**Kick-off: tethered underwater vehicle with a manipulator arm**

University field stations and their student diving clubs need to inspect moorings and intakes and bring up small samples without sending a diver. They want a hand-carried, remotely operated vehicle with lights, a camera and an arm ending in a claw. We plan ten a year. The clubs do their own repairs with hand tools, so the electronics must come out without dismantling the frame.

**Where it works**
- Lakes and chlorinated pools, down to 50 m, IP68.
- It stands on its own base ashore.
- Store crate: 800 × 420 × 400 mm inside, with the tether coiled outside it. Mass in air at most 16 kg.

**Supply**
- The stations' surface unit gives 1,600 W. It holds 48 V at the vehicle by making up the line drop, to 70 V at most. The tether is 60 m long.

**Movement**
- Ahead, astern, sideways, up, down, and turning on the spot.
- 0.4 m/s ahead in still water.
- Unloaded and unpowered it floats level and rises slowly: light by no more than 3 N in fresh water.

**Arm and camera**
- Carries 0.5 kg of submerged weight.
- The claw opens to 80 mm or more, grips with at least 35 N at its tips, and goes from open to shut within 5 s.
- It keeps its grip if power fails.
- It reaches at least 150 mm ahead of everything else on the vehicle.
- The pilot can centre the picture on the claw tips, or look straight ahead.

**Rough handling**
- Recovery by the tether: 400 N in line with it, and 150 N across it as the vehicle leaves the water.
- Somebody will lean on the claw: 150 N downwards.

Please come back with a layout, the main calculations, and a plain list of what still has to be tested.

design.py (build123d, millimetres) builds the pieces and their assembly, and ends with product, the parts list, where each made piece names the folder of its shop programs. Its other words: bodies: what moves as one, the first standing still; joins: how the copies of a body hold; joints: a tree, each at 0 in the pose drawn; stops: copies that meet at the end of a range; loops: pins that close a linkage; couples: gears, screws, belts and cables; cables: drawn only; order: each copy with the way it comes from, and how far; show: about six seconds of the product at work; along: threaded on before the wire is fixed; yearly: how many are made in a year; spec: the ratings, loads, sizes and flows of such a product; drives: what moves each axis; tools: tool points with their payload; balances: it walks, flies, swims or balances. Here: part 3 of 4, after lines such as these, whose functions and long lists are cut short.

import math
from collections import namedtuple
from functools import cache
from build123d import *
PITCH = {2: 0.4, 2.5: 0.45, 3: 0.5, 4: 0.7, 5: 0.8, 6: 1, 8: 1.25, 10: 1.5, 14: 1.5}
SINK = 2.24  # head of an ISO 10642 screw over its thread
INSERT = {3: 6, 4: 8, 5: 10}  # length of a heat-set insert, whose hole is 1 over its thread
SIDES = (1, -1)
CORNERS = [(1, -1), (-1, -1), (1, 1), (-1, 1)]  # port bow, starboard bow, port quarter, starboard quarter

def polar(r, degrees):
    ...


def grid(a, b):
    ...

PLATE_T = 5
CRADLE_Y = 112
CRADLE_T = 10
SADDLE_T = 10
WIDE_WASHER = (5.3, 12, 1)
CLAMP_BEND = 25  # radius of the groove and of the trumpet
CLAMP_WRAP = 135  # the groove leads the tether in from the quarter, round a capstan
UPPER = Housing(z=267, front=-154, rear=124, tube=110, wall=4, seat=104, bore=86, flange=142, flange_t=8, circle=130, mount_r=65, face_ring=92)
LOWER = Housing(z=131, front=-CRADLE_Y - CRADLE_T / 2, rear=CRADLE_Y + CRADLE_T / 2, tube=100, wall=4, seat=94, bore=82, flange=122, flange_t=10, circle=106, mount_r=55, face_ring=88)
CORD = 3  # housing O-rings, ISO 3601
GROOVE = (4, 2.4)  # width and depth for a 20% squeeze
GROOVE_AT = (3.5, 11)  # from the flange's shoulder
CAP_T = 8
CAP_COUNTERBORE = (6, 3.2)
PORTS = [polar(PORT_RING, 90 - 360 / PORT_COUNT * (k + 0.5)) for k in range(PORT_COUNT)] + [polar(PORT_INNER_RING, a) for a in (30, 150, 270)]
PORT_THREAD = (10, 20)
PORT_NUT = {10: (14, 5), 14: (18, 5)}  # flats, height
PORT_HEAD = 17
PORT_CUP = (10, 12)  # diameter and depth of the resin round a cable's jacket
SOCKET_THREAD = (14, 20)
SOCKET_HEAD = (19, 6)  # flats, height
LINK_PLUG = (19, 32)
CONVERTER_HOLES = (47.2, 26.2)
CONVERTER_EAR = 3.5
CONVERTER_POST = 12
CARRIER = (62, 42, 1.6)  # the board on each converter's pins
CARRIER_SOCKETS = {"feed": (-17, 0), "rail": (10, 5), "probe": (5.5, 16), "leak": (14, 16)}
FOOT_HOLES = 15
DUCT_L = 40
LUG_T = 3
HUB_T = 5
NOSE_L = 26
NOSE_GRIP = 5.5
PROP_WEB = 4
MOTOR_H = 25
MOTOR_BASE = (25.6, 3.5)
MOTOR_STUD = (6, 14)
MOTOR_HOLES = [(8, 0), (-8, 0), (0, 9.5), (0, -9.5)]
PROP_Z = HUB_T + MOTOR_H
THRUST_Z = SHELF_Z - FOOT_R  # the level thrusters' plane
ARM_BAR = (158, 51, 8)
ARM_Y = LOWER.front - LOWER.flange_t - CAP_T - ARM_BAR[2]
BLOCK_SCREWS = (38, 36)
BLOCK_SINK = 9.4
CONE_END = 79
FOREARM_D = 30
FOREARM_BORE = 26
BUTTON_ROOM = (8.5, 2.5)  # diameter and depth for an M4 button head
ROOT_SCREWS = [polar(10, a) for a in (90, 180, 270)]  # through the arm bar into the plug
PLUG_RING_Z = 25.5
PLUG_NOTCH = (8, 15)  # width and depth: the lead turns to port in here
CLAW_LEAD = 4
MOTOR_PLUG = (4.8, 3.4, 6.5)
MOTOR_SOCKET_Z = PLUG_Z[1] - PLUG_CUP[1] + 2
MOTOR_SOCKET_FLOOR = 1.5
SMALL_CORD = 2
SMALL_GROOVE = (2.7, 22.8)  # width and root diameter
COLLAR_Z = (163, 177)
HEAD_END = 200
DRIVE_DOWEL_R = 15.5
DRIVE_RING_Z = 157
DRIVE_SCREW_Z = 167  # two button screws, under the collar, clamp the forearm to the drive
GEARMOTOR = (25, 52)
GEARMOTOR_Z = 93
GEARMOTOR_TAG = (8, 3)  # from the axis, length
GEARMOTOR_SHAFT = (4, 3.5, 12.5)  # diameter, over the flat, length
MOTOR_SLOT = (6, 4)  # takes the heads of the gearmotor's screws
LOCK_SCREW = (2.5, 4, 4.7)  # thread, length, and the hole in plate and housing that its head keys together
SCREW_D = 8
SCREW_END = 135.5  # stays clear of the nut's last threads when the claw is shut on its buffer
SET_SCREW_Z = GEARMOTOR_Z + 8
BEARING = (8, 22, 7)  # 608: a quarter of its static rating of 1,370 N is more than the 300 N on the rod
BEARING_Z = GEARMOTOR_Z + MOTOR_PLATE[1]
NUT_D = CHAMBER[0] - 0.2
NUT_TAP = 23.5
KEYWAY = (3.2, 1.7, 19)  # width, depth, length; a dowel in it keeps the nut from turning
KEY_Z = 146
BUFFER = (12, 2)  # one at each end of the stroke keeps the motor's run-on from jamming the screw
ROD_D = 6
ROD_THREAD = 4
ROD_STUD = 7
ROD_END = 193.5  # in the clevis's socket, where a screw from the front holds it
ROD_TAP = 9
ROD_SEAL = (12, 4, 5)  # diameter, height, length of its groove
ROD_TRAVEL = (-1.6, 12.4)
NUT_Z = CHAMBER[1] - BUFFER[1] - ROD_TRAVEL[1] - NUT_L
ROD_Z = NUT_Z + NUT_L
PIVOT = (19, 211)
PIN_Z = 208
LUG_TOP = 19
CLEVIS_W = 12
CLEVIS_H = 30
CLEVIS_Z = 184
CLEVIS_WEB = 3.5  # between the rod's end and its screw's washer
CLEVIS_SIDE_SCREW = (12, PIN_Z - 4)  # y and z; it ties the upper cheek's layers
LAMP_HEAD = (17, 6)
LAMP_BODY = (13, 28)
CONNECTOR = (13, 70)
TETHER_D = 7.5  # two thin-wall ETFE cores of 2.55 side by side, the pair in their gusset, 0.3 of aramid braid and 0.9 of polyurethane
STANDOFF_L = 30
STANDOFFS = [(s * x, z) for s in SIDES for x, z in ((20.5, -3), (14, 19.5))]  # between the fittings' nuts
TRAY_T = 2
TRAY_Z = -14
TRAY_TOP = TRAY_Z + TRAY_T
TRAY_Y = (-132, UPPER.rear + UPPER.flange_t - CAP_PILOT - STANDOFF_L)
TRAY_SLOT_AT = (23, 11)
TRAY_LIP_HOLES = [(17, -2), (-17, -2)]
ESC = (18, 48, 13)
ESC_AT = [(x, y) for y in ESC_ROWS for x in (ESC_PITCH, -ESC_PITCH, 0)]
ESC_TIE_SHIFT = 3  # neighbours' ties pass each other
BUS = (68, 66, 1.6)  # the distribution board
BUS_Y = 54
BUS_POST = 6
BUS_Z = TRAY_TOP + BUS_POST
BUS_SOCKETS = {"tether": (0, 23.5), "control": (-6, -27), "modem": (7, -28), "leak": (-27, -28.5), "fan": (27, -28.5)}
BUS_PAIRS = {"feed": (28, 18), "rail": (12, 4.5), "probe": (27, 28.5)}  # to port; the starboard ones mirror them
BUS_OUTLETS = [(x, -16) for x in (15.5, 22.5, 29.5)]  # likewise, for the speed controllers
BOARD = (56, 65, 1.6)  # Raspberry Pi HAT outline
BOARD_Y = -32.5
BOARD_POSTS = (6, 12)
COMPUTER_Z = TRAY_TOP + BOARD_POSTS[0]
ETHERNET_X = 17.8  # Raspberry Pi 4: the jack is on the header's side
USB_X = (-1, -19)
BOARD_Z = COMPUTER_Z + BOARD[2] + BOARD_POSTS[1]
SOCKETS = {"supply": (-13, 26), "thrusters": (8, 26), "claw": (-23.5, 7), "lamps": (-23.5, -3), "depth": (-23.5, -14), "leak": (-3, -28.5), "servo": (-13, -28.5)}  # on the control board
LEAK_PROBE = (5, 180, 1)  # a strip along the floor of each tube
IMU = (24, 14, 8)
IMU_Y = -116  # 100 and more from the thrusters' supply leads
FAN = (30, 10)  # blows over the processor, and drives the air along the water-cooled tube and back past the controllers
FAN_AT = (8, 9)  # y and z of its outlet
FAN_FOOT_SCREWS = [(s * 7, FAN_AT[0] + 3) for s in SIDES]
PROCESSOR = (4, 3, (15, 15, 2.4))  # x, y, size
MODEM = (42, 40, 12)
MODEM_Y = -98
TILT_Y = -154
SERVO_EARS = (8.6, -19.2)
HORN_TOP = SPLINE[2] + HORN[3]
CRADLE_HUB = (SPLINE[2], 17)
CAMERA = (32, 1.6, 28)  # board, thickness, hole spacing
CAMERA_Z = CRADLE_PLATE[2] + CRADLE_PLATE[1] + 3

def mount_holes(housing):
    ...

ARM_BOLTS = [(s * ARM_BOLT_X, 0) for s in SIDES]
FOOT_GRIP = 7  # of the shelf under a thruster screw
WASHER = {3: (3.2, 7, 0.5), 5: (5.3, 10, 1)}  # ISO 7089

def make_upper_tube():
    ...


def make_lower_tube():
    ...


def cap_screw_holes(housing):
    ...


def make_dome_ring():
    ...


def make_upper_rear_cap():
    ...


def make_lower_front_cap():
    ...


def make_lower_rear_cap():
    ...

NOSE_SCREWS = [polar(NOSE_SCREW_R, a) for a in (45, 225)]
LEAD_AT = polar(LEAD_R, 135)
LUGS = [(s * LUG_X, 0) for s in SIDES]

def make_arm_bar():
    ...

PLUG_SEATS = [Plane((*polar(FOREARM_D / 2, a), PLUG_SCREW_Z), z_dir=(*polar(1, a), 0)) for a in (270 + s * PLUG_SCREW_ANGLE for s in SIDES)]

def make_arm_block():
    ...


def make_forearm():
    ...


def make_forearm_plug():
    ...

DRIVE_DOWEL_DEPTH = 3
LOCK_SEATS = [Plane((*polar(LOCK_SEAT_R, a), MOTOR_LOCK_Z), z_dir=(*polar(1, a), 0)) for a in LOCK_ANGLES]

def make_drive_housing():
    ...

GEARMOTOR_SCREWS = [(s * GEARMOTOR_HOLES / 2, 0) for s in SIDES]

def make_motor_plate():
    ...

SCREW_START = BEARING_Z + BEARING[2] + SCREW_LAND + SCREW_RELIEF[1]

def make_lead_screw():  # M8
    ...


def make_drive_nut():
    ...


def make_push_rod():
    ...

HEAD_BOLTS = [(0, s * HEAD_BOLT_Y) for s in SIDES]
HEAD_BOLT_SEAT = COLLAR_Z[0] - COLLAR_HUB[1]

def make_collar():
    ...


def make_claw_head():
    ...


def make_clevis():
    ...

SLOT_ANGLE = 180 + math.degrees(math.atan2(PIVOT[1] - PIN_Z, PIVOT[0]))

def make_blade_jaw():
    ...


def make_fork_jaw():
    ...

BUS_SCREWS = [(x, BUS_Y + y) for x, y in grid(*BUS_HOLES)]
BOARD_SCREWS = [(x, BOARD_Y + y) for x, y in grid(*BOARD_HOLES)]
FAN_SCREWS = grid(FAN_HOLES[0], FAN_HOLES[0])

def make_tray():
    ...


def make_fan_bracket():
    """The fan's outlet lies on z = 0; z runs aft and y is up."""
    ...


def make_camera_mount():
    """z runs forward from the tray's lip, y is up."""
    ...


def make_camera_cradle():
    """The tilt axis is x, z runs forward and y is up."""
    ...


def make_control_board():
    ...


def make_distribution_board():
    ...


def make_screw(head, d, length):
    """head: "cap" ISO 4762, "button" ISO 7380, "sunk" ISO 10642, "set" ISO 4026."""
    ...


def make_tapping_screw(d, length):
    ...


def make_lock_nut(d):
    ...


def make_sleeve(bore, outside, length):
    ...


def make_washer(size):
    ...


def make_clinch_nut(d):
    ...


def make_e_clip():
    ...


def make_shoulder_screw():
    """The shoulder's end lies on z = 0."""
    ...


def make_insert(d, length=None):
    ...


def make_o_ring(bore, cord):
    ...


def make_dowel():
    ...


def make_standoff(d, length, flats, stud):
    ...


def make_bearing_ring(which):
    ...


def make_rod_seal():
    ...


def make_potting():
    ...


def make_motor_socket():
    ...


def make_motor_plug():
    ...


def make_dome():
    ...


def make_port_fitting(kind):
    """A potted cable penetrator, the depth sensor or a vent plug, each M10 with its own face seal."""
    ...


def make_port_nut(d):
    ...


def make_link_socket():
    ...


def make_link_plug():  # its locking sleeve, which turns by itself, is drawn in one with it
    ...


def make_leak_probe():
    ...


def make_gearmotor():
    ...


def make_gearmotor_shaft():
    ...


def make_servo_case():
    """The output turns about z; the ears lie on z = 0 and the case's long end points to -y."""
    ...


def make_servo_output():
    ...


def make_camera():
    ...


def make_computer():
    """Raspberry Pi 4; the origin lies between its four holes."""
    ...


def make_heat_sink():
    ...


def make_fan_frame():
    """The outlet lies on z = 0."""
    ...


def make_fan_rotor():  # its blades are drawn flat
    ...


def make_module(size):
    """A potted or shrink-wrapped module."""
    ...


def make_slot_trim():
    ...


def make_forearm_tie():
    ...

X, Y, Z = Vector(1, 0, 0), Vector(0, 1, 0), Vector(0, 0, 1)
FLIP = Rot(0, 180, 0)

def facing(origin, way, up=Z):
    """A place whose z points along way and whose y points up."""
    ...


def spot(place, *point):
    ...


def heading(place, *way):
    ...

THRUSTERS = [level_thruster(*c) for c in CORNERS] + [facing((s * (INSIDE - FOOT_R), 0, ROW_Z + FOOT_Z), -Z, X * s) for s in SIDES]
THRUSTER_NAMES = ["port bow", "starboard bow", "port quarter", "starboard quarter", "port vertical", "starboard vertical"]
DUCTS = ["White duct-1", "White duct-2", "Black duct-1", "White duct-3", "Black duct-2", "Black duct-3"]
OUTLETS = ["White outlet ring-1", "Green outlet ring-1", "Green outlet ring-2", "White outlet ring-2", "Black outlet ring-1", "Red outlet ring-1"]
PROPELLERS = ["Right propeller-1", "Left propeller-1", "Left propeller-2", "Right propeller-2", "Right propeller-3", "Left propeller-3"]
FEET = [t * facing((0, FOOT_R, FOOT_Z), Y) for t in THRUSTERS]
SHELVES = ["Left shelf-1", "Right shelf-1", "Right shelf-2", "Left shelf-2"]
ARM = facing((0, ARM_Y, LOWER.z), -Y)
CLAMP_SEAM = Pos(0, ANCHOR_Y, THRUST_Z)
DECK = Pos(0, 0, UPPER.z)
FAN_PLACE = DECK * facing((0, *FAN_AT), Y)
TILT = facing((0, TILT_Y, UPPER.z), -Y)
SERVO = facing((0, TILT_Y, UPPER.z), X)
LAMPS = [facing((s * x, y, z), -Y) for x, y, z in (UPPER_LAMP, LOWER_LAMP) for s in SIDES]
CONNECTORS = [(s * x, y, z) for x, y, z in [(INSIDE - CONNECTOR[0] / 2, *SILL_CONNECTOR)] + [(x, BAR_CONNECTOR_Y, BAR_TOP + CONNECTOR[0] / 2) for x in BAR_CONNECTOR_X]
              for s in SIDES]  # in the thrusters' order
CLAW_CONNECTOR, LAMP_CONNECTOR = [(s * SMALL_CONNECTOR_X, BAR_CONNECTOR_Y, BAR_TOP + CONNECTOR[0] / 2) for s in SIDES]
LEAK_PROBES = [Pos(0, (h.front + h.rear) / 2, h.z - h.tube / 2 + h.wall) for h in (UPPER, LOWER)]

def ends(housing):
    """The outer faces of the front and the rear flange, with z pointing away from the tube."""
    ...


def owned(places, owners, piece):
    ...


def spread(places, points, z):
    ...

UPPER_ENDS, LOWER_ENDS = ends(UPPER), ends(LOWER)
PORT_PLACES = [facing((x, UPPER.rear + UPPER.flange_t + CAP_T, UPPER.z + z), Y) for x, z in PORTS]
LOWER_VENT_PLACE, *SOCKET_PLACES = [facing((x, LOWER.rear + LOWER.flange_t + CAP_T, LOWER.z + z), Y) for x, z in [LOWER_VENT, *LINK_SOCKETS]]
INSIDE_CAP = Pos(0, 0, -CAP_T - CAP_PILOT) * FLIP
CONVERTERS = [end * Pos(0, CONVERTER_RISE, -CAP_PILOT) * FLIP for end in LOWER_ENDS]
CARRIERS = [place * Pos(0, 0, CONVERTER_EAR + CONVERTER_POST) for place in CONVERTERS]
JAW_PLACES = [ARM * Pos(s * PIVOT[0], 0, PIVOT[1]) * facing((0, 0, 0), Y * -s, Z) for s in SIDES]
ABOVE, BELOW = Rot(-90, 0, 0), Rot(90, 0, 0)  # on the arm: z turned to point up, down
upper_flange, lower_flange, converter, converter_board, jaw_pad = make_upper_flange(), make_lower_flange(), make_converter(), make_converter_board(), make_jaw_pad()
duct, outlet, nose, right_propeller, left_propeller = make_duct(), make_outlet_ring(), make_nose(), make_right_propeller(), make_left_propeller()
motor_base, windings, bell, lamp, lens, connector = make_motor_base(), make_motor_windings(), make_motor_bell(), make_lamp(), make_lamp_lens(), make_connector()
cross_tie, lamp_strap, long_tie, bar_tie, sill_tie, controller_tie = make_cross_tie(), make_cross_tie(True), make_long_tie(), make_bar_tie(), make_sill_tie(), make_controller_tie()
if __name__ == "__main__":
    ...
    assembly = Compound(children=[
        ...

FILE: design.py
        facing((0, UPPER.front, UPPER.z), Y) * make_upper_tube(),  # Upper tube-1
        facing((0, LOWER.front, LOWER.z), Y) * make_lower_tube(),  # Lower tube-1
        *[end * FLIP * upper_flange for end in UPPER_ENDS],  # Upper flange
        *[end * FLIP * lower_flange for end in LOWER_ENDS],  # Lower flange
        *[end * Pos(0, 0, -UPPER.flange_t - z - GROOVE[0] / 2) * make_o_ring(UPPER.seat - 5, CORD) for end in UPPER_ENDS for z in GROOVE_AT],  # Upper tube O-ring
        *[end * Pos(0, 0, -LOWER.flange_t - z - GROOVE[0] / 2) * make_o_ring(LOWER.seat - 5, CORD) for end in LOWER_ENDS for z in GROOVE_AT],  # Lower tube O-ring
        *[end * Pos(0, 0, -GROOVE[1] / 2) * make_o_ring(UPPER.face_ring, CORD) for end in UPPER_ENDS],  # Upper face O-ring
        *[end * Pos(0, 0, -GROOVE[1] / 2) * make_o_ring(LOWER.face_ring, CORD) for end in LOWER_ENDS],  # Lower face O-ring
        *[place * FLIP * make_screw("cap", 4, 16) for h, t in ((UPPER, SADDLE_T), (LOWER, CRADLE_T)) for place in spread(ends(h), mount_holes(h), -h.flange_t - t)],  # Flange screw
        UPPER_ENDS[0] * make_dome(),  # Dome-1
        UPPER_ENDS[0] * make_dome_ring(),  # Dome ring-1
        UPPER_ENDS[1] * make_upper_rear_cap(),  # Upper rear cap-1
        LOWER_ENDS[0] * make_lower_front_cap(),  # Lower front cap-1
        LOWER_ENDS[1] * make_lower_rear_cap(),  # Lower rear cap-1
        *[place * make_screw("cap", 3, 12) for h in (UPPER, LOWER) for place in spread(ends(h), cap_screw_holes(h), CAP_T - CAP_COUNTERBORE[1])],  # Cap screw
        *[place * make_port_fitting("penetrator") for place in PORT_PLACES[:-2]],  # Penetrator
        PORT_PLACES[-2] * make_port_fitting("sensor"),  # Depth sensor-1
        *[place * make_port_fitting("vent") for place in (PORT_PLACES[-1], LOWER_VENT_PLACE)],  # Vent plug
        *[place * INSIDE_CAP * make_port_nut(PORT_THREAD[0]) for place in [*PORT_PLACES, LOWER_VENT_PLACE]],  # Penetrator nut
        *[place * make_link_socket() for place in SOCKET_PLACES],  # Link socket
        *[place * INSIDE_CAP * make_port_nut(SOCKET_THREAD[0]) for place in SOCKET_PLACES],  # Link socket nut
        *[place * Pos(0, 0, SOCKET_HEAD[1]) * make_link_plug() for place in SOCKET_PLACES],  # Link plug
        *[place * make_leak_probe() for place in LEAK_PROBES],  # Leak probe
        *[place * converter for place in CONVERTERS],  # Power converter
        *[place * make_standoff(3, CONVERTER_POST, 5.5, 8) for place in spread(CONVERTERS, grid(*CONVERTER_HOLES), CONVERTER_EAR)],  # Converter standoff
        *[place * converter_board for place in CARRIERS],  # Converter board
        *[place * make_screw("cap", 3, 6) for place in spread(CARRIERS, grid(*CONVERTER_HOLES), CARRIER[2])],  # Converter screw

        *[DECK * facing((x, TRAY_Y[1] + STANDOFF_L, z), -Y) * make_standoff(3, STANDOFF_L, 5.5, 6) for x, z in STANDOFFS],  # Tray standoff
        DECK * make_tray(),  # Tray-1
        *[DECK * Pos(x, y, TRAY_Z) * FLIP * make_clinch_nut(3) for x, y in BUS_SCREWS],  # Distribution clinch nut
        *[DECK * Pos(x, y, TRAY_Z) * FLIP * make_clinch_nut(2.5) for x, y in BOARD_SCREWS],  # Computer clinch nut
        *[DECK * Pos(s * TRAY_SLOT_AT[0], TRAY_SLOT_AT[1], TRAY_Z + TRAY_T / 2) * make_slot_trim() for s in SIDES],  # Edge grommet
        *[DECK * facing((x, TRAY_Y[1] - TRAY_T, z), -Y) * make_screw("cap", 3, 6) for x, z in STANDOFFS],  # Tray screw
        *[DECK * Pos(x, y, TRAY_Z) * FLIP * make_module(ESC) for x, y in ESC_AT],  # Speed controller
        *[DECK * facing((x, y + (ESC_TIE_SHIFT if x else -ESC_TIE_SHIFT), TRAY_Z), Y, -Z) * controller_tie for x, y in ESC_AT],  # Controller tie
        FAN_PLACE * make_fan_bracket(),  # Fan bracket-1
        *[DECK * Pos(x, y, TRAY_Z) * FLIP * make_tapping_screw(2.2, 6.5) for x, y in FAN_FOOT_SCREWS],  # Fan bracket screw
        FAN_PLACE * make_fan_frame(),  # Fan frame-1
        FAN_PLACE * make_fan_rotor(),  # Fan rotor-1
        *[place * make_tapping_screw(2.9, 16) for place in spread([FAN_PLACE], FAN_SCREWS, FAN[1])],  # Fan screw
        DECK * Pos(0, MODEM_Y, TRAY_Z) * FLIP * make_module(MODEM),  # Tether modem-1
        DECK * Pos(0, IMU_Y, TRAY_TOP) * make_module(IMU),  # Inertial unit-1
        *[DECK * Pos(x, y, TRAY_TOP) * make_standoff(3, BUS_POST, 5.5, 5) for x, y in BUS_SCREWS],  # Distribution standoff
        DECK * Pos(0, BUS_Y, BUS_Z) * make_distribution_board(),  # Distribution board-1
        *[DECK * Pos(x, y, BUS_Z + BUS[2]) * make_screw("cap", 3, 6) for x, y in BUS_SCREWS],  # Distribution screw
        *[DECK * Pos(x, y, TRAY_TOP) * make_standoff(2.5, BOARD_POSTS[0], 5, 4) for x, y in BOARD_SCREWS],  # Computer standoff
        DECK * Pos(0, BOARD_Y, COMPUTER_Z) * make_computer(),  # Computer-1
        DECK * Pos(PROCESSOR[0], BOARD_Y + PROCESSOR[1], COMPUTER_Z + BOARD[2] + PROCESSOR[2][2]) * make_heat_sink(),  # Heat sink-1
        *[DECK * Pos(x, y, BOARD_Z - BOARD_POSTS[1]) * make_standoff(2.5, BOARD_POSTS[1], 5, 6) for x, y in BOARD_SCREWS],  # Board standoff
        DECK * Pos(0, BOARD_Y, BOARD_Z) * make_control_board(),  # Control board-1
        *[DECK * Pos(x, y, BOARD_Z + BOARD[2]) * make_screw("cap", 2.5, 6) for x, y in BOARD_SCREWS],  # Board screw
        facing((0, TRAY_Y[0], UPPER.z), -Y) * make_camera_mount(),  # Camera mount-1
        *[DECK * facing((x, TRAY_Y[0] + TRAY_T, z), Y) * make_tapping_screw(2.9, 9.5) for x, z in TRAY_LIP_HOLES],  # Mount screw
        SERVO * make_servo_case(),  # Tilt servo-1
        SERVO * make_servo_output(),  # Tilt servo output-1
        *[SERVO * Pos(0, y, 2.5) * make_tapping_screw(2.2, 9.5) for y in SERVO_EARS],  # Servo screw
        TILT * make_camera_cradle(),  # Camera cradle-1
        SERVO * Pos(0, 0, CRADLE_HUB[1]) * make_screw("cap", 2, 6),  # Spline screw, thread lock-1
        TILT * Pos(0, 0, CAMERA_Z) * make_camera(),  # Camera-1
        *[place * make_tapping_screw(2.2, 6.5) for place in spread([TILT], grid(CAMERA[2], CAMERA[2]), CAMERA_Z + CAMERA[1])],  # Camera screw

        *[place * duct for place in owned(THRUSTERS, DUCTS, "White")],  # White duct
        *[place * duct for place in owned(THRUSTERS, DUCTS, "Black")],  # Black duct
        *[place * Pos(0, 0, DUCT_L) * outlet for place in owned(THRUSTERS, OUTLETS, "White")],  # White outlet ring
        *[place * Pos(0, 0, DUCT_L) * outlet for place in owned(THRUSTERS, OUTLETS, "Green")],  # Green outlet ring
        *[place * Pos(0, 0, DUCT_L) * outlet for place in owned(THRUSTERS, OUTLETS, "Black")],  # Black outlet ring
        *[place * Pos(0, 0, DUCT_L) * outlet for place in owned(THRUSTERS, OUTLETS, "Red")],  # Red outlet ring
        *[place * make_tapping_screw(2.9, 9.5) for place in spread(THRUSTERS, LUGS, DUCT_L + LUG_T)],  # Ring screw
        *[place * nose for place in THRUSTERS],  # Nose
        *[place * FLIP * make_tapping_screw(2.9, 13) for place in spread(THRUSTERS, NOSE_SCREWS, -NOSE_GRIP)],  # Nose screw
        *[place * Pos(0, 0, HUB_T) * motor_base for place in THRUSTERS],  # Thruster motor base
        *[place * Pos(0, 0, HUB_T) * windings for place in THRUSTERS],  # Thruster motor windings
        *[place * Pos(0, 0, HUB_T) * bell for place in THRUSTERS],  # Thruster motor bell
        *[place * FLIP * make_screw("cap", 3, 8) for place in spread(THRUSTERS, MOTOR_HOLES, 0)],  # Motor screw, nylon patch
        *[place * Pos(0, 0, PROP_Z) * right_propeller for place in owned(THRUSTERS, PROPELLERS, "Right")],  # Right propeller
        *[place * Pos(0, 0, PROP_Z) * left_propeller for place in owned(THRUSTERS, PROPELLERS, "Left")],  # Left propeller
        *[place * Pos(0, 0, PROP_Z + PROP_WEB) * make_lock_nut(6) for place in THRUSTERS],  # Propeller nut
        *[place * make_insert(3) for place in spread(FEET, grid(FOOT_HOLES, FOOT_HOLES), 0)],  # Foot insert
        *[place * make_screw("cap", 3, 12) for place in spread(FEET[:4], grid(FOOT_HOLES, FOOT_HOLES), FOOT_GRIP)],  # Foot screw
        *[place * make_screw("button", 3, 10) for place in spread(FEET[4:], grid(FOOT_HOLES, FOOT_HOLES), PLATE_T)],  # Plate foot screw
        *[place * make_insert(5, INSERT[4]) for place in FEET[4:]],  # Centre insert
        *[place * Pos(0, 0, PLATE_T) * make_screw("button", 5, 12) for place in FEET[4:]],  # Centre screw

        ARM * make_arm_bar(),  # Arm bar-1
        *[place * make_sleeve(5.3, 10, CAP_T + LOWER.flange_t) for place in spread([ARM], ARM_BOLTS, -ARM_BAR[2])],  # Arm spacer
        *[place * make_washer(WIDE_WASHER) for place in spread([ARM], ARM_BOLTS, 0)],  # Arm washer
        *[place * make_screw("button", 5, 45) for place in spread([ARM], ARM_BOLTS, WIDE_WASHER[2])],  # Arm bolt
        *[facing((x, CRADLE_T / 2 - CRADLE_Y, LOWER.z), Y) * make_lock_nut(5) for x, _ in ARM_BOLTS],  # Arm nut
        ARM * make_arm_block(),  # Arm block-1
        *[place * FLIP * make_insert(4) for place in spread([ARM], grid(*BLOCK_SCREWS), 0)],  # Block insert
        *[place * FLIP * make_screw("sunk", 4, 16) for place in spread([ARM], grid(*BLOCK_SCREWS), (BLOCK_SINK - SINK * 4) / 2 - ARM_BAR[2])],  # Arm block screw
        ARM * make_forearm(),  # Forearm-1
        ARM * Pos(0, 0, CONE_END + 2.5) * make_forearm_tie(),  # Forearm tie-1
        ARM * make_forearm_plug(),  # Forearm plug-1
        ARM * make_potting(),  # Potting-1
        ARM * Pos(0, 0, MOTOR_SOCKET_Z) * make_motor_socket(),  # Motor socket-1
        ARM * Pos(0, 0, MOTOR_SOCKET_Z + MOTOR_SOCKET_FLOOR) * make_motor_plug(),  # Motor plug-1
        *[ARM * seat.location * make_screw("button", 4, 8) for seat in PLUG_SEATS],  # Plug screw, nylon patch

        *[place * FLIP * make_screw("button", 4, 12) for place in spread([ARM], ROOT_SCREWS, BUTTON_ROOM[1] - ARM_BAR[2])],  # Root screw, nylon patch
        *[ARM * Pos(0, 0, z + SMALL_GROOVE[0] / 2) * make_o_ring(22.5, SMALL_CORD) for z in (PLUG_RING_Z, DRIVE_RING_Z)],  # Forearm O-ring
        ARM * make_drive_housing(),  # Drive housing-1
        ARM * make_motor_plate(),  # Motor plate-1
        *[ARM * seat.location * make_screw("cap", *LOCK_SCREW[:2]) for seat in LOCK_SEATS],  # Motor plate screw, thread lock
        *[ARM * Pos(0, 0, DRIVE_SCREW_Z) * Rot(0, s * 90, 0) * Pos(0, 0, FOREARM_D / 2) * make_screw("button", 3, 6) for s in SIDES],  # Drive screw, nylon patch
        ARM * Pos(0, NUT_D / 2 - KEYWAY[1] + 0.3, KEY_Z) * ABOVE * make_dowel(),  # Key dowel-1
        ARM * Pos(DRIVE_DOWEL_R, 0, COLLAR_Z[1] - DRIVE_DOWEL_DEPTH) * make_dowel(),  # Head dowel-1
        ARM * Pos(0, 0, GEARMOTOR_Z) * make_gearmotor(),  # Claw gearmotor-1
        ARM * Pos(0, 0, GEARMOTOR_Z) * make_gearmotor_shaft(),  # Claw gearmotor shaft-1
        *[place * make_screw("cap", 3, 10) for place in spread([ARM], GEARMOTOR_SCREWS, BEARING_Z - MOTOR_SLOT[1])],  # Gearmotor screw, thread lock
        ARM * make_lead_screw(),  # Lead screw-1
        ARM * Pos(0, GEARMOTOR_SHAFT[1] - GEARMOTOR_SHAFT[0] / 2 + 4, SET_SCREW_Z) * ABOVE * make_screw("set", 3, 4),  # Hub set screw, thread lock-1
        ARM * Pos(0, 0, BEARING_Z) * make_bearing_ring("inner"),  # Bearing inner ring-1
        ARM * Pos(0, 0, BEARING_Z) * make_bearing_ring("outer"),  # Bearing outer ring-1
        ARM * Pos(0, 0, BEARING_Z + BEARING[2]) * make_e_clip(),  # Bearing clip-1
        ARM * make_drive_nut(),  # Drive nut-1
        *[ARM * Pos(0, 0, z) * make_sleeve(ROD_D, *BUFFER) for z in (ROD_Z + BUFFER[1], CLEVIS_Z)],  # End buffer
        ARM * make_push_rod(),  # Push rod-1
        ARM * Pos(0, 0, COLLAR_Z[1] - ROD_SEAL[2]) * make_rod_seal(),  # Rod seal-1
        ARM * make_collar(),  # Collar-1
        ARM * make_claw_head(),  # Claw head-1
        *[place * FLIP * make_screw("cap", 4, 50) for place in spread([ARM], HEAD_BOLTS, HEAD_BOLT_SEAT)],  # Head bolt
        *[place * make_lock_nut(4) for place in spread([ARM], HEAD_BOLTS, HEAD_END)],  # Head nut
        ARM * make_clevis(),  # Clevis-1
        ARM * Pos(0, 0, ROD_END + CLEVIS_WEB) * make_washer(WASHER[3]),  # Rod washer-1
        ARM * Pos(0, 0, ROD_END + CLEVIS_WEB + WASHER[3][2]) * make_screw("cap", 3, 10),  # Rod screw, nylon patch-1
        ARM * Pos(0, -CLEVIS_H / 2, PIN_Z) * ABOVE * make_shoulder_screw(),  # Clevis bolt-1
        ARM * Pos(CLEVIS_W / 2, *CLEVIS_SIDE_SCREW) * Rot(0, 90, 0) * make_tapping_screw(2.2, 9.5),  # Clevis side screw-1
        ARM * Pos(0, -CLEVIS_H / 2, PIN_Z) * BELOW * make_washer(WASHER[3]),  # Clevis washer-1
        ARM * Pos(0, -CLEVIS_H / 2 - WASHER[3][2], PIN_Z) * BELOW * make_lock_nut(3),  # Clevis nut-1
        JAW_PLACES[0] * make_blade_jaw(),  # Blade jaw-1
        JAW_PLACES[1] * make_fork_jaw(),  # Fork jaw-1
        *[place * jaw_pad for place in JAW_PLACES],  # Jaw pad
        *[ARM * Pos(s * PIVOT[0], LUG_TOP, PIVOT[1]) * ABOVE * make_screw("cap", 4, 50) for s in SIDES],  # Pivot bolt
        *[ARM * Pos(s * PIVOT[0], -LUG_TOP, PIVOT[1]) * BELOW * make_lock_nut(4) for s in SIDES],  # Pivot nut
    ])


# ================================================================ cables
def numbers(vector, digits=2):
    return [round(v, digits) for v in vector]


def cable(d, finish, *corners, first="frame", straight=2, last=2, widest=70):
    """A cable that starts and ends straight and rounds each corner as widely as its two legs allow."""
    points = [Vector(c) for c in corners]
    legs = [b - a for a, b in zip(points, points[1:])]
    ways = [leg.normalized() for leg in legs]
    room = [leg.length / 2 for leg in legs]
    room[0], room[-1] = legs[0].length - straight, legs[-1].length - last
    through = [(points[0], ways[0])]
    for k, corner in enumerate(points[1:-1]):
        cut = min(room[k], room[k + 1], widest)
        for point, way in ((corner - ways[k] * cut, ways[k]), (corner + ways[k + 1] * cut, ways[k + 1])):
            if (point - through[-1][0]).length > 1.5:
                through.append((point, way))
    through.append((points[-1], ways[-1]))
    return {"d": d, "finish": finish, "through": [[first if k < 2 else "frame", numbers(p), numbers(w, 3)] for k, (p, w) in enumerate(through)]}


def wire(d, finish, *corners, **shape):
    """A cable in the upper housing, with heights from its axis."""
    potted = max(corners[0][1] - (UPPER.rear + UPPER.flange_t + CAP_T - PORT_THREAD[1]), 0)
    return cable(d, finish, *[(x, y, UPPER.z + z) for x, y, z in corners], straight=potted + 2, **shape)


TETHER_PORT, LAMP_PORT, CLAW_PORT, SENSOR_PORT = 0, 9, 10, 11
LINK_PORTS = (1, 8)
THRUSTER_PORTS = (2, 7, 4, 5, 3, 6)


def from_cap(d, finish, port, y, *corners):
    """A cable whose jacket is potted in the upper rear cap; it runs aft to y, and on through the corners."""
    start = spot(PORT_PLACES[port], 0, 0, PORT_HEAD - PORT_CUP[1])
    return cable(d, finish, start, (start.X, y, start.Z), *corners, straight=PORT_CUP[1] + 2)


def inlet_of(port, y, dz=0, dx=0):
    """The cores of that cable, on through the penetrator and forward to y."""
    x, z = PORTS[port]
    start = -PORT_THREAD[1] if port == SENSOR_PORT else PORT_HEAD - PORT_CUP[1]
    return [(x + dx, spot(PORT_PLACES[port], 0, 0, start).Y, z + dz), (x + dx, y, z + dz)]


def socket_of(name, z, dx=0):
    x, y = SOCKETS[name]
    return [(x + dx, BOARD_Y + y, z), (x + dx, BOARD_Y + y, BOARD_Z + BOARD[2])]


def bus_socket(at, z, side=1):
    """From the height z down into a socket of the distribution board."""
    x, y = side * at[0], BUS_Y + at[1]
    return [(x, y, z), (x, y, BUS_Z + BUS[2])]


def tether():
    floor, quarter = TETHER_D / 2 + 0.5, CLAMP_WRAP / 4
    capstan = CLAMP_SEAM.position + X * CLAMP_BEND
    approach = capstan + polar(CLAMP_BEND, 180 + CLAMP_WRAP) + polar(130, CLAMP_WRAP - 90)
    groove = [capstan + polar(CLAMP_BEND / math.cos(math.radians(quarter)), 180 + k * quarter) for k in (3, 1)]
    return from_cap(TETHER_D, "#c9ccc8 plastic", TETHER_PORT, 186, (45, 225, 356), (190, 290, 345), (215, 345, 230), approach, *groove,
                    (0, 330, THRUST_Z), (-170, 300, 120), (-260, 190, floor), (-300, 40, floor))


def thruster_cables(k):
    """The black cable from the rear cap to a thruster's connector, and the motor's three loose leads from there to its nose."""
    thruster, (x, y, z), s, aft = THRUSTERS[k], CONNECTORS[k], SIDES[k % 2], (236, 220, 228)[k // 2]
    cables = [from_cap(6.5, "black rubber", THRUSTER_PORTS[k], aft - 22, (0.75 * x, aft + 18, 160), (x, aft, z), (x, y + CONNECTOR[1], z))]
    for angle in (0, 120, 240):
        u, v = polar(1.1, angle)
        start, out = (spot(thruster, LEAD_AT[0] + u, LEAD_AT[1] + v, along) for along in (HUB_T + 0.5, -41 if k < 4 else -30 - v))
        slack = [[(s * 150, -62, 190), (s * 158, -70, 125), (x - s * 6, -82, z + 12)],
                 [(s * 150, 62, 190), (s * 160, 35, 125), (x, 40, z + 8)],
                 [(s * 72, out.Y, out.Z), (s * 72, 10, 170), (s * 140, -58, 140), (x, -35, z + 12)]][k // 2]
        slack = [Vector(corner) + Vector(2 * u, 4 * v, 4 * u) for corner in slack]
        cables.append(cable(1.8, "#d8bc30 plastic" if k in (0, 2) else "#2c4fc0 plastic", start, out, *slack, (x + u, y - 22, z + v), (x + u, y, z + v), straight=HUB_T + NOSE_L - 2))
    return cables


def outer_cables():
    black, cables = "black rubber", [tether()]
    for s, port, socket in zip(SIDES, LINK_PORTS, SOCKET_PLACES):  # the links bow out round the tether
        end = spot(socket, 0, 0, SOCKET_HEAD[1] + LINK_PLUG[1])
        cables.append(from_cap(8, black, port, 245, (s * 62, 255, THRUST_Z), (end.X, 235, end.Z), end))
    for k in range(len(THRUSTERS)):
        cables += thruster_cables(k)
    for port, (x, y, z) in ((CLAW_PORT, CLAW_CONNECTOR), (LAMP_PORT, LAMP_CONNECTOR)):
        cables.append(from_cap(CLAW_LEAD, black, port, 265, (x, 278, THRUST_Z), (x, 245, z), (x, y + CONNECTOR[1], z)))
    (x, _, z), notch_y = CLAW_CONNECTOR, ARM_Y - 3
    cables.append(cable(CLAW_LEAD, black, CLAW_CONNECTOR, (x, -50, z), (155, -105, z), (140, -150, 92), (66, -150, 94),
                        (42, notch_y, LOWER.z), (0, notch_y, LOWER.z), spot(ARM, 0, 0, MOTOR_SOCKET_Z), last=MOTOR_SOCKET_Z - PLUG_NOTCH[1]))
    for s, upper, lower in zip(SIDES, LAMPS[:2], LAMPS[2:]):
        high, low = (Vector(LAMP_CONNECTOR) + (2.2 * s, 0, dz) for dz in (2.2, -2.2))
        end = spot(upper, 0, 0, -LAMP_HEAD[1] - LAMP_BODY[1])
        cables.append(cable(2.6, black, high, (high.X, 15 * s - 45, high.Z), (s * 66, -97, high.Z + 6), (s * 66, -97, 230), (end.X, -125, end.Z), end))
        end = spot(lower, 0, 0, -LAMP_HEAD[1] - LAMP_BODY[1])
        cables.append(cable(2.6, black, low, (low.X, 15 * s, low.Z), (s * 58, -45, end.Z), (s * 58, -72, 112), (s * 56, -100, 112), (end.X, -100, end.Z), end))
    return cables


def motor_leads():
    """Two silicone wires of 110, soldered to the claw's motor on the bench: they are plugged in outside the forearm, and coil up behind the motor as the plug goes in."""
    top, tag, r = MOTOR_SOCKET_Z + MOTOR_SOCKET_FLOOR + MOTOR_PLUG[2], GEARMOTOR_Z - GEARMOTOR[1] - GEARMOTOR_TAG[1] / 2, FOREARM_BORE / 2 - 1.5
    coil = [((*polar(r, a), top + (a - 90) / 75), (*polar(1, a + 90), 0.07)) for a in range(90, 451, 90)]
    way = [((1, 0, top), (0, 0, 1)), ((4, 2.5, top + 4), (0.8, 0.6, 0)), ((5, 8.5, top + 2), (-0.5, 0.8, -0.35)), *coil, ((-GEARMOTOR_TAG[0], 1.2, tag), (0, -1, 0))]
    return [{"d": 1.2, "finish": finish, "through": [["frame", numbers(spot(place, *p)), numbers(heading(place, *w).normalized(), 3)] for p, w in way]}
            for finish, place in (("red plastic", ARM), ("black plastic", ARM * Rot(0, 0, 180)))]


def inner_cables():
    black, red, grey, white = "black plastic", "red plastic", "grey plastic", "white plastic"
    low, deep, half = TRAY_Z - ESC[2] / 2, TRAY_Z - ESC[2] + 3, ESC[1] / 2
    aft, fore, beside = ESC_AT[0][1], ESC_AT[3][1], ESC_AT[0][0]
    usb_y, usb_z, (fan_x, fan_y) = BOARD_Y - 54.5, COMPUTER_Z + 9, BUS_SOCKETS["fan"]
    probe = spot(LEAK_PROBES[0], 0, LEAK_PROBE[1] / 2, LEAK_PROBE[2] - UPPER.z)
    cables = [wire(4, black, *inlet_of(4, 111), (0, 93, low), (0, aft + half, low)),
              wire(4, black, *inlet_of(5, 100), (-4, 24, -31.4), (0, 0, low), (0, fore + half, low))]
    for s, link, bow, vertical, row in zip(SIDES, LINK_PORTS, THRUSTER_PORTS[:2], THRUSTER_PORTS[4:], (aft - half, fore + half)):
        cables += [wire(4, black, *inlet_of(vertical, 111), (s * beside, 93, low), (s * beside, aft + half, low)),
                   wire(4, black, *inlet_of(bow, 111), (s * 34, 90, -21.5), (s * 34, fore + 2, -21.5), (s * (beside + ESC[0] / 2), fore - 20, low)),
                   wire(4, red, *inlet_of(link, 113, 1.3), (s * 24, 101, 31), *bus_socket(BUS_PAIRS["rail"], 31, s), last=23),
                   wire(2.5, red, *inlet_of(link, 113, -2), (s * 29.5, 100, 20), *bus_socket(BUS_PAIRS["feed"], 25, s), last=20),
                   wire(4, red, (s * 4, row, deep), (s * 17.5, 11, deep), (s * 17.5, 11, 24), *bus_socket(BUS_OUTLETS[0], 24, s), widest=12),
                   wire(4, red, (s * 23, aft - half, deep), (s * 23, 14, deep), (s * 23, 14, 24), *bus_socket(BUS_OUTLETS[1], 24, s), widest=12),
                   wire(4, red, (s * 26, fore + half, deep), (s * 29, 10, deep), (s * 29, 10, 24), *bus_socket(BUS_OUTLETS[2], 24, s), widest=12)]
        for k, (x, y) in enumerate(((0, row), (s * 14, fore + half), (s * 19, aft - half))):
            rise = (s * (16.5 + 2.5 * k), 6)
            cables.append(wire(1.5, white, (x, y, low), (*rise, low), (*rise, 28 + 2 * k), *socket_of("thrusters", 28 + 2 * k, s * (1.27 + 2.54 * k)), widest=6))
    return cables + [
        wire(4, red, *inlet_of(TETHER_PORT, 108, -1), *bus_socket(BUS_SOCKETS["tether"], 26), last=15),
        wire(3, red, *bus_socket(BUS_SOCKETS["control"], 33)[::-1], *socket_of("supply", 33), widest=10),
        wire(2, red, *bus_socket(BUS_SOCKETS["modem"], 13)[::-1], (29.5, 17.5, 13), (29.5, 17.5, -29), (22, -62, -30), (12, MODEM_Y + MODEM[1] / 2, low), widest=7),
        wire(2, grey, *inlet_of(TETHER_PORT, 112, 2.1), (5, 95, 39), (5, -75, 39), (-18, -100, 36), (-36, -116, 15), (-36, -116, low), (-MODEM[0] / 2, -110, low)),
        wire(3, grey, (ETHERNET_X, usb_y, usb_z), (ETHERNET_X, -116, usb_z), (38, -118, usb_z - 2), (37, -118, low - 2), (MODEM[0] / 2, -108, low)),
        wire(3, black, (-8, IMU_Y - 3, TRAY_TOP + IMU[2]), (-8, IMU_Y - 3, usb_z + 4), (USB_X[1], -101, usb_z + 4), (USB_X[1], usb_y, usb_z + 4)),
        *[wire(1, finish, (dx, FAN_AT[0] + 1, FAN_AT[1] + FAN[0] / 2), (dx, FAN_AT[0] + 1, 32), *bus_socket((fan_x + dx, fan_y), 30), widest=8) for dx, finish in ((-1, red), (1, black))],
        wire(2.5, red, *inlet_of(CLAW_PORT, 113), (5, 100, 18), (6, 66, 24), (-18, 15, 33), *socket_of("claw", 30)),
        wire(2.5, black, *inlet_of(LAMP_PORT, 110), (-6, 75, 37), (-14, 15, 37), *socket_of("lamps", 35)),
        wire(2, white, *inlet_of(SENSOR_PORT, 113), (-5, 100, 18), (-6, 66, 20), (-2, 45, 22), (-5, 15, 38), (-12, -20, 38), *socket_of("depth", 33)),
        wire(1.2, white, *inlet_of(LINK_PORTS[0], 110, -1, 2.4), (32.5, 96, 14), *bus_socket(BUS_PAIRS["probe"], 12), last=8),
        wire(1.2, white, tuple(probe), (0, 92, probe.Z), (-42, 92, -26), (-46, 35, -10), (-42, 35, 12), *bus_socket(BUS_PAIRS["probe"], 12, -1), last=8),  # slack, to unplug it with the cap drawn back
        wire(1.2, white, *bus_socket(BUS_SOCKETS["leak"], 10)[::-1], (-37, 20, 10), (-32, -55, 24), *socket_of("leak", 24), widest=5),
        *[wire(1.2, finish, (dx - 12, TILT_Y, 6.1), (dx - 12, TILT_Y, 26), *socket_of("servo", 26, dx)) for dx, finish in ((-2, black), (0, red), (2, "orange plastic"))],
        wire(2.5, black, (-3, TILT_Y - CAMERA_Z + 4, 0), (-3, TILT_Y - 9.5, 0), (-3, TILT_Y - 9.5, 26), (-3, -108, 26), (USB_X[0], -106, usb_z), (USB_X[0], usb_y, usb_z), first="camera")]


def lower_cables():
    """The port socket's pairs go to the rear converter board. The starboard one's and the leak probe's lead lie in folds, which let either cap come off before they are unplugged."""
    port, starboard = (spot(place, 0, 0, -SOCKET_THREAD[1]) for place in SOCKET_PLACES)
    probe, pin = spot(LEAK_PROBES[1], 0, LEAK_PROBE[1] / 2, LEAK_PROBE[2]), port - Z * 4
    probe_socket, leak_socket = (spot(CARRIERS[1], *CARRIER_SOCKETS[name], CARRIER[2]) for name in ("probe", "leak"))
    cables = [cable(1.2, "white plastic", probe, probe + Z * 7, (0, 0, probe.Z + 3), (30, 0, LOWER.z - 28), (30, 70, LOWER.z - 28), (probe_socket.X, 80, probe_socket.Z), probe_socket, last=10),
              cable(1.2, "white plastic", pin, (pin.X, 60, pin.Z), (35, 60, LOWER.z), (leak_socket.X, 70, leak_socket.Z), leak_socket, last=10)]
    for name, d, dx in (("rail", 4, 2), ("feed", 2.5, -3)):
        front, rear = (spot(place, *CARRIER_SOCKETS[name], CARRIER[2]) for place in CARRIERS)
        start = port + X * dx
        cables.append(cable(d, "red plastic", start, (start.X, 68, start.Z), (rear.X, 68, rear.Z), rear, last=23))
        start, x, z = starboard - X * dx, front.X, LOWER.z
        cables.append(cable(d, "red plastic", start, (start.X, -10, start.Z), (x, -10, z), (x, 45, z), (x, 45, z + 30), (x, -20, z + 30), (x, -65, front.Z), front, last=23))
    return cables


# ================================================================ order of assembly
def copies(piece, first, last=None):
    return [f"{piece}-{k}" for k in range(first, (last or first) + 1)]


def share(piece, k, count):
    """The k-th set of count copies."""
    return copies(piece, k * count + 1, (k + 1) * count)


def put(names, way=None, travel=30):
    step = {"put": [names] if isinstance(names, str) else names}
    return step if way is None else {**step, "from": numbers(way, 4), "travel": travel}


def laid(names, how):
    return {"put": [names] if isinstance(names, str) else names, "in_place": how}


def group(name, *steps):
    return {"group": name, "steps": list(steps)}


def thruster_steps(k):
    tail, foot = heading(THRUSTERS[k], 0, 0, 1), heading(THRUSTERS[k], 0, 1, 0)
    return group(THRUSTER_NAMES[k] + " thruster", put(DUCTS[k]),
                 put(share("Foot insert", k, 4) + ([f"Centre insert-{k - 3}"] if k > 3 else []), foot, 15),
                 put([f"Thruster motor {part}-{k + 1}" for part in ("base", "windings", "bell")], tail, 50), put(share("Motor screw, nylon patch", k, 4), -tail, 15),
                 put(f"Nose-{k + 1}", -tail, 15), put(share("Nose screw", k, 2), -tail, 35), put(PROPELLERS[k], tail, 45), put(f"Propeller nut-{k + 1}", tail, 20),
                 put(OUTLETS[k], tail, 20), put(share("Ring screw", k, 2), tail, 35))


def housing_steps(name, holders, number):
    """Each flange is screwed to its holder on the bench, where a straight driver has room, and the pair is then pushed onto the tube."""
    steps = [put(f"{name} tube-1"), {"put": [f"Leak probe-{number + 1}"], "path": [[0, 0, 10], [0, 250, 0]]}]
    for k, way in enumerate((-Y, Y)):
        steps += [group(f"{name} flange {k + 1}", put(f"{name} flange-{k + 1}"), put(share(f"{name} tube O-ring", k, 2), -way, 25), put(f"{name} face O-ring-{k + 1}", way, 10),
                        put(holders[k], -way, 25), put(share("Flange screw", 2 * number + k, 2), -way, 20)),
                  put(f"@{name} flange {k + 1}", way, 35)]
    return steps


def converter_steps(k, way):
    return [put(f"Power converter-{k + 1}", way, 20), put(share("Converter standoff", k, 4), way, 25), put(f"Converter board-{k + 1}", way, 15), put(share("Converter screw", k, 4), way, 20)]


CLINCH_NUTS = copies("Distribution clinch nut", 1, 4) + copies("Computer clinch nut", 1, 4)
BAR_CONNECTORS = copies("Inline connector", 3, 6) + ["Claw connector-1", "Lamp connector-1"]
ORDER = [
    *[thruster_steps(k) for k in range(6)],
    group("camera", put("Camera mount-1"), put(["Tilt servo-1", "Tilt servo output-1"], -Y, 25), put(copies("Servo screw", 1, 2), X, 12), put("Camera cradle-1", X, 40),
          put("Spline screw, thread lock-1", X, 12), put("Camera-1", -Y, 15), put(copies("Camera screw", 1, 4), -Y, 25)),
    group("fan", put("Fan bracket-1"), put(["Fan frame-1", "Fan rotor-1"], Y, 20), put(copies("Fan screw", 1, 4), Y, 20)),
    group("tray", put("Tray-1"), put(CLINCH_NUTS, -Z, 10),
          laid(copies("Edge grommet", 1, 2), "threaded"),  # bent and pushed onto the slots' edges
          put("@camera", -Y, 20), put(copies("Mount screw", 1, 2), Y, 15), put(copies("Speed controller", 1, 6) + ["Tether modem-1"], -Z, 30), laid(copies("Controller tie", 1, 6), "tied"),
          put("@fan", Z, 20), put(copies("Fan bracket screw", 1, 2), -Z, 25)),
    group("electronics", put("Upper rear cap-1"), put(copies("Penetrator", 1, 11) + ["Depth sensor-1", "Vent plug-1"], Y, 25),  # each comes potted on its cable
          put(copies("Penetrator nut", 1, 13), -Y, 15), put(copies("Tray standoff", 1, 4), -Y, 15),
          put("@tray", -Y, 20), put(copies("Tray screw", 1, 4), -Y, 12), put("Inertial unit-1", Z, 60),
          put(copies("Distribution standoff", 1, 4), Z), put("Distribution board-1", Z, 60), put(copies("Distribution screw", 1, 4), Z),
          put(copies("Computer standoff", 1, 4), Z), put("Computer-1", Z, 50), put("Heat sink-1", Z), put(copies("Board standoff", 1, 4), Z), put("Control board-1", Z), put(copies("Board screw", 1, 4), Z)),
    group("upper housing", *housing_steps("Upper", ["Saddle-1", "Stern saddle-1"], 0), put("Dome-1", -Y, 15), put("Dome ring-1", -Y, 55), put(share("Cap screw", 0, 6), -Y, 20),
          put("@electronics", Y, 340), put(share("Cap screw", 1, 6), Y, 20)),
    *[group(f"shelf {k + 1}", put(SHELVES[k]), put(share("Shelf insert", k, 3), X * sx, 15), put(f"@{THRUSTER_NAMES[k]} thruster", -Z, 20), put(share("Foot screw", k, 4), Z, 20))
      for k, (sx, _) in enumerate(CORNERS)],
    *[group(f"side {k + 1}", put(f"Side plate-{k + 1}"), put(f"@{THRUSTER_NAMES[4 + k]} thruster", X * -s, 20), put(share("Plate foot screw", k, 4) + [f"Centre screw-{k + 1}"], X * s, 20))
      for k, s in enumerate(SIDES)],
    group("upper deck", put("@upper housing"),
          *[step for k, s in enumerate(SIDES) for step in (put(f"Anchor stay-{k + 1}", X * s, 20), put(share("Stay screw, nylon patch", k, 3)[:2], X * s, 20))],
          *[put(f"@shelf {k + 1}", X * sx, 40) for k, (sx, _) in enumerate(CORNERS)],
          put(copies("Saddle washer", 1, 4), Z, 15), put(copies("Spring washer", 1, 4), Z, 15), put(copies("Saddle screw", 1, 4), Z, 30),
          put("@side 1", X, 120), put(share("Frame washer", 0, 6), X, 10), put(copies("Frame screw", 1, 6), X, 20)),
    group("lower front cap", put("Lower front cap-1"), *converter_steps(0, Y)),
    group("lower rear cap", put("Lower rear cap-1"), put(copies("Link socket", 1, 2) + ["Vent plug-2"], Y, 25), put(copies("Link socket nut", 1, 2) + ["Penetrator nut-14"], -Y, 15),
          *converter_steps(1, -Y)),
    group("lower housing", *housing_steps("Lower", copies("Cradle", 1, 2), 1), put("@lower rear cap", Y, 60), put(share("Cap screw", 3, 6), Y, 20),
          put("@lower front cap", -Y, 60), put(share("Cap screw", 2, 6), -Y, 20)),
    group("tether anchor", put("Tether bracket-1"), put("Tether clamp-1", -Z, 35), put("Tether clamp-2", -Z, 15), put(copies("Clamp screw", 1, 4), -Z, 28)),
    group("lead screw", put("Lead screw-1"), put(["Bearing inner ring-1", "Bearing outer ring-1"], -Y, 35), put("Bearing clip-1", -X, 12)),
    group("nut and rod", put("Drive nut-1"), put("Push rod-1", -Y, 12), put("End buffer-1", -Y, 50)),  # the rod is held in a collet, and its thread is locked for good with a drop of epoxy
    group("claw motor", put(["Claw gearmotor-1", "Claw gearmotor shaft-1"]), put("Motor plate-1", -Y, 20), put(copies("Gearmotor screw, thread lock", 1, 2), -Y, 20), put("@lead screw", -Y, 15),
          put("Hub set screw, thread lock-1", Z, 15), put("@nut and rod", -Y, 25)),
    group("claw drive", put("Drive housing-1"), put("Key dowel-1", Z, 12), put("Head dowel-1", -Y, 10), put("Forearm O-ring-2", Y, 72), put("@claw motor", Y, 110),
          *[put(f"Motor plate screw, thread lock-{k + 1}", heading(ARM, *seat.z_dir), 10) for k, seat in enumerate(LOCK_SEATS)], put("Rod seal-1", -Y, 30)),
    group("forearm plug", put("Forearm plug-1"), put("Forearm O-ring-1", -Y, 10), laid("Potting-1", "poured"),
          put(["Motor socket-1", "Motor plug-1"], -Y, 15)),  # the socket, soldered to the lead, is set in the wet resin; the motor is plugged in just outside the forearm
    group("clevis", put("Clevis-1"), put("End buffer-2", Y, 10), put("Clevis side screw-1", X, 10)),
    group("blade jaw", put("Blade jaw-1"), put("Jaw pad-1", -X, 12)),
    group("fork jaw", put("Fork jaw-1"), put("Jaw pad-2", X, 12)),
    group("claw", put("Forearm-1"), put("@claw drive", -Y, 145), put("Drive screw, nylon patch-1", X, 10), put("Drive screw, nylon patch-2", -X, 10), put("Collar-1", Y, 165), put("@forearm plug", Y, 25), put("Claw head-1", -Y, 30),
          put("@clevis", -Y, 40), put("Rod washer-1", -Y, 25), put("Rod screw, nylon patch-1", -Y, 30),
          put("@blade jaw", X, 40), put("@fork jaw", -X, 40), put(copies("Pivot bolt", 1, 2) + ["Clevis bolt-1"], Z, 55),
          put("Clevis washer-1", -Z, 12), put(copies("Pivot nut", 1, 2) + ["Clevis nut-1"], -Z, 20), put(copies("Head bolt", 1, 2), Y, 55), put(copies("Head nut", 1, 2), -Y, 20)),
    group("arm", put("Arm block-1"), put(copies("Block insert", 1, 4), Y, 12), put("@claw", -Y, 70), laid("Forearm tie-1", "tied"),
          *[put(f"Plug screw, nylon patch-{k + 1}", heading(ARM, *seat.z_dir)) for k, seat in enumerate(PLUG_SEATS)],
          put("Arm bar-1", Y, 15), put(copies("Arm block screw", 1, 4), Y, 20), put(copies("Root screw, nylon patch", 1, 3), Y, 20)),

    put("@lower housing"),
    put(copies("Cross bar", 1, 4), -Z, 25),
    *[step for k, way in enumerate((-Y, Y)) for step in (put(share("Cradle bolt", k, 2), way, 45), put(share("Cradle nut", k, 2), -way, 15))],
    put("Trim weight-1", X, 90), put(copies("Weight screw", 1, 2), -Z, 25),
    put("Stay foot-1", X, 60), put("Stay foot-2", -X, 60), put(copies("Stay foot screw, nylon patch", 1, 4), -Z, 25),
    put("@upper deck", Z, 300), put(copies("Frame screw", 7, 10), X, 20),
    put("@side 2", -X, 120), put(share("Frame washer", 1, 6), -X, 10), put(copies("Frame screw", 11, 20), -X, 20),
    put("Stay screw, nylon patch-3", X, 20), put("Stay screw, nylon patch-6", -X, 20),
    put("@tether anchor", Y, 60), put(copies("Bracket screw", 1, 2), Y, 50), put(copies("Link plug", 1, 2), Y, 20),
    put(copies("Arm spacer", 1, 2), -Y), put("@arm", -Y, 60), put(copies("Arm washer", 1, 2), -Y, 10), put(copies("Arm bolt", 1, 2), -Y, 50), put(copies("Arm nut", 1, 2), Y, 15),
    put(copies("Float core", 1, 4), Z, 110), put(copies("Float shell", 1, 4), Z, 110),
    *[put([f"Lamp-{k}", f"Lamp lens-{k}"], -Y, 50) for k in range(1, 5)],
    laid(copies("Cross tie", 1, 4) + copies("Float and lamp tie", 1, 2) + copies("Bar tie", 1, 2), "tied"), laid(copies("Long tie", 1, 4), "tied"),
    put("Inline connector-1", -X, 25), put("Inline connector-2", X, 25), put(BAR_CONNECTORS, Y, 80), laid(copies("Bar tie", 3, 8) + copies("Sill tie", 1, 2), "tied"),
]


# ================================================================ product
def made(folder, material, finish, **more):
    return {"folder": folder, "material": material, "finish": finish, **more}


def bought(name, material, finish, grams, **more):
    return {"bought": name, "material": material, "finish": finish, "grams": grams, **more}


def a4(name, finish="stainless"):
    return {"bought": name, "material": "stainless steel 316", "finish": finish}


def seal(bore, cord):
    return {"bought": f"ORING {bore}x{cord}", "material": "rubber NBR", "finish": "black rubber"}


def tie(size, grams):
    return bought(f"cable tie {size}, UV-stabilised nylon", "pa66", "black plastic", grams, flexible=True)


def thread(male, d, start, end):
    return {"male": male, "d": d, "pitch": PITCH[d], "from": list(start), "to": list(end)}


def standoff(d, length, stud, grams):
    return bought(f"male-female hexagon standoff M{d} x {length} + {stud}, brass", "brass", "brass", grams,
                  threads=[thread(True, d, (0, 0, 0), (0, 0, -stud)), thread(False, d, (0, 0, length), (0, 0, length - min(6.5, length - 1)))])


def port_fitting(name, finish, grams):
    return bought(name, "aluminium 6061-T6", finish, grams, threads=[thread(True, PORT_THREAD[0], (0, 0, 0), (0, 0, -PORT_THREAD[1]))])


def port_nut(d, grams):
    flats, height = PORT_NUT[d]
    return bought(f"bulkhead nut M{d} x {PITCH[d]}, {flats} across flats", "aluminium 6061-T6", "black anodised", grams, threads=[thread(False, d, (0, 0, 0), (0, 0, height))])


def jaw_angle(travel):
    return round(math.degrees(math.atan2(PIN_Z + travel - PIVOT[1], PIVOT[0])) + SLOT_ANGLE - 180, 2)


ALUMINIUM, SHEET, STAINLESS, LAMINATE = "aluminium 6061-T6", "aluminium 5052-H32", "stainless steel 316", "phenolic laminate"
YELLOW, PALE_YELLOW, OLIVE, IVORY = "#e3b505 plastic", "#e6cb38 plastic", "#b5a23c plastic", "#d5cdb2 plastic"
CHARCOAL, BLACK = "#2e3138 plastic", "black plastic"
THRUSTER_MOTOR = "brushless outrunner motor 2212, wound for 350 KV, shaft 6, coated for flooded running"
CLAW_MOTOR = "gear motor 25 mm, 12 V, 47:1, 210 rpm, 0.25 N m, stainless shaft, with suppression capacitors"
TILT_SERVO = "hobby servo micro 13 g, metal gears, potentiometer, 0.18 N m, with its metal horn"
LED_LAMP = "potted LED button lamp 17 mm, 12 V 3 W, IP68"
AXIAL_FAN = "axial fan 30 x 30 x 10, 12 V, 7 m3/h"
MOTOR_CONNECTOR = "keyed connector JST PH, 2 poles, 2 A, socket and plug"
SCREW_RATIO = -PITCH[SCREW_D] / 360  # mm of the rod for a degree of the screw
SCREW_RANGE = [round(travel / SCREW_RATIO) for travel in ROD_TRAVEL[::-1]]
PIN_AT = numbers(spot(ARM, 0, 0, PIN_Z))
ROTORS = [name + " propeller" for name in THRUSTER_NAMES]
JAWS = ["blade jaw", "fork jaw"]


def run(ahead, down):
    """Turns of the propellers. The bow pair's tails point forward and the vertical pair's down, so these run in reverse."""
    turns = [-ahead, -ahead, ahead, ahead, -down, -down]
    return {rotor: 360 * n * (-1 if propeller.startswith("Right") else 1) for rotor, propeller, n in zip(ROTORS, PROPELLERS, turns)}


product = {
    "name": "Tethered underwater ROV with manipulator claw",
    "yearly": 10,
    "pieces": {
        "Side plate": made("side_plate", SHEET, "aluminium"),
        "Cross bar": made("cross_bar", STAINLESS, "stainless"),
        "Cradle": made("cradle", LAMINATE, OLIVE),
        "Saddle": made("saddle", ALUMINIUM, "aluminium"),
        "Stern saddle": made("stern_saddle", ALUMINIUM, "aluminium"),
        "Tether bracket": made("tether_bracket", ALUMINIUM, "aluminium"),
        "Anchor stay": made("anchor_stay", SHEET, "aluminium"),
        "Stay foot": made("stay_foot", ALUMINIUM, "aluminium"),
        "Trim weight": made("trim_weight", STAINLESS, "black paint"),
        "Tether clamp": made("tether_clamp", "PA12", BLACK),
        "Left shelf": made("left_shelf", "PETG", PALE_YELLOW),
        "Right shelf": made("right_shelf", "PETG", PALE_YELLOW),
        "Float core": made("float_core", "foam", "#d9d2b0 plastic"),  # rigid PVC foam of 100 kg/m3, which crushes at 2 MPa
        "Float shell": made("float_shell", "PETG", YELLOW),
        "Upper tube": made("upper_tube", ALUMINIUM, "aluminium"),
        "Lower tube": made("lower_tube", ALUMINIUM, "aluminium"),
        "Upper flange": made("upper_flange", ALUMINIUM, "aluminium"),
        "Lower flange": made("lower_flange", ALUMINIUM, "aluminium"),
        "Dome ring": made("dome_ring", ALUMINIUM, "aluminium"),
        "Upper rear cap": made("upper_rear_cap", ALUMINIUM, "aluminium"),
        "Lower front cap": made("lower_front_cap", ALUMINIUM, "aluminium"),
        "Lower rear cap": made("lower_rear_cap", ALUMINIUM, "aluminium"),
        "Tray": made("tray", SHEET, "aluminium"),
        "Control board": made("control_board", "FR4", "green"),
        "Distribution board": made("distribution_board", "FR4", "green"),
        "Converter board": made("converter_board", "FR4", "green"),
        "Fan bracket": made("fan_bracket", "PA12", BLACK),
        "Camera mount": made("camera_mount", "PA12", BLACK),
        "Camera cradle": made("camera_cradle", "PA12", BLACK),
        "White duct": made("duct", "PETG", IVORY),
        "Black duct": made("duct", "PETG", BLACK),
        "White outlet ring": made("outlet_ring", "PETG", IVORY),
        "Green outlet ring": made("outlet_ring", "PETG", "#0b4a30 plastic"),
        "Black outlet ring": made("outlet_ring", "PETG", BLACK),
        "Red outlet ring": made("outlet_ring", "PETG", "#6e2228 plastic"),
        "Nose": made("nose", "PETG", IVORY),
        "Right propeller": made("right_propeller", "PA12", "#14246e plastic"),
        "Left propeller": made("left_propeller", "PA12", "#8c8a82 plastic"),
        "Arm bar": made("arm_bar", LAMINATE, OLIVE),
        "Arm block": made("arm_block", "PETG", CHARCOAL),
        "Forearm": made("forearm", ALUMINIUM, "#2e3138 anodised"),
        "Forearm plug": made("forearm_plug", ALUMINIUM, "black anodised"),
        "Drive housing": made("drive_housing", ALUMINIUM, "black anodised"),
        "Motor plate": made("motor_plate", ALUMINIUM, "aluminium"),
        "Lead screw": made("lead_screw", STAINLESS, "stainless", threads=[thread(True, SCREW_D, (0, 0, SCREW_START), (0, 0, SCREW_END))]),
        "Drive nut": made("drive_nut", "phosphor bronze", "bronze",
                          threads=[thread(False, SCREW_D, (0, 0, NUT_Z), (0, 0, NUT_Z + NUT_TAP)), thread(False, ROD_THREAD, (0, 0, ROD_Z), (0, 0, ROD_Z - ROD_STUD))]),
        "Push rod": made("push_rod", STAINLESS, "stainless",
                         threads=[thread(True, ROD_THREAD, (0, 0, ROD_Z), (0, 0, ROD_Z - ROD_STUD)), thread(False, 3, (0, 0, ROD_END), (0, 0, ROD_END - ROD_TAP))]),
        "Collar": made("collar", "PETG", CHARCOAL),
        "Claw head": made("claw_head", "PETG", CHARCOAL),
        "Clevis": made("clevis", "PETG", "#1747d6 plastic"),
        "Blade jaw": made("blade_jaw", "PETG", CHARCOAL),
        "Fork jaw": made("fork_jaw", "PETG", CHARCOAL),

        "Thruster motor base": bought(THRUSTER_MOTOR, "aluminium 7075", "black anodised", 7.4, threads=[thread(False, 3, (x, y, 0), (x, y, MOTOR_BASE[1])) for x, y in MOTOR_HOLES]),
        "Thruster motor windings": bought(THRUSTER_MOTOR, "copper on silicon steel", "copper", 22.3),
        "Thruster motor bell": bought(THRUSTER_MOTOR, "aluminium and steel", "grey anodised", 23.3, threads=[thread(True, 6, (0, 0, MOTOR_H), (0, 0, MOTOR_H + MOTOR_STUD[1]))]),
        "Claw gearmotor": bought(CLAW_MOTOR, "steel", "zinc steel", 88, threads=[thread(False, 3, (x, y, 0), (x, y, -4)) for x, y in GEARMOTOR_SCREWS]),
        "Claw gearmotor shaft": bought(CLAW_MOTOR, "stainless steel 303", "stainless", 2),
        "Tilt servo": bought(TILT_SERVO, "pa6, glass-filled", BLACK, 12.7),
        "Tilt servo output": bought(TILT_SERVO, "brass", "brass", 0.7, threads=[thread(False, 2, (0, 0, HORN_TOP), (0, 0, HORN_TOP - 5))]),
        "Camera": bought("USB low-light board camera 32 x 32, M12 lens, 5 V 1 W", "FR4", BLACK, 15),
        "Computer": bought("Raspberry Pi 4 single-board computer, 5 V 6 W", "FR4", "green", 46),
        "Heat sink": bought("self-adhesive finned heat sink 14 x 14 x 6", "aluminium", "black anodised", 1.8),
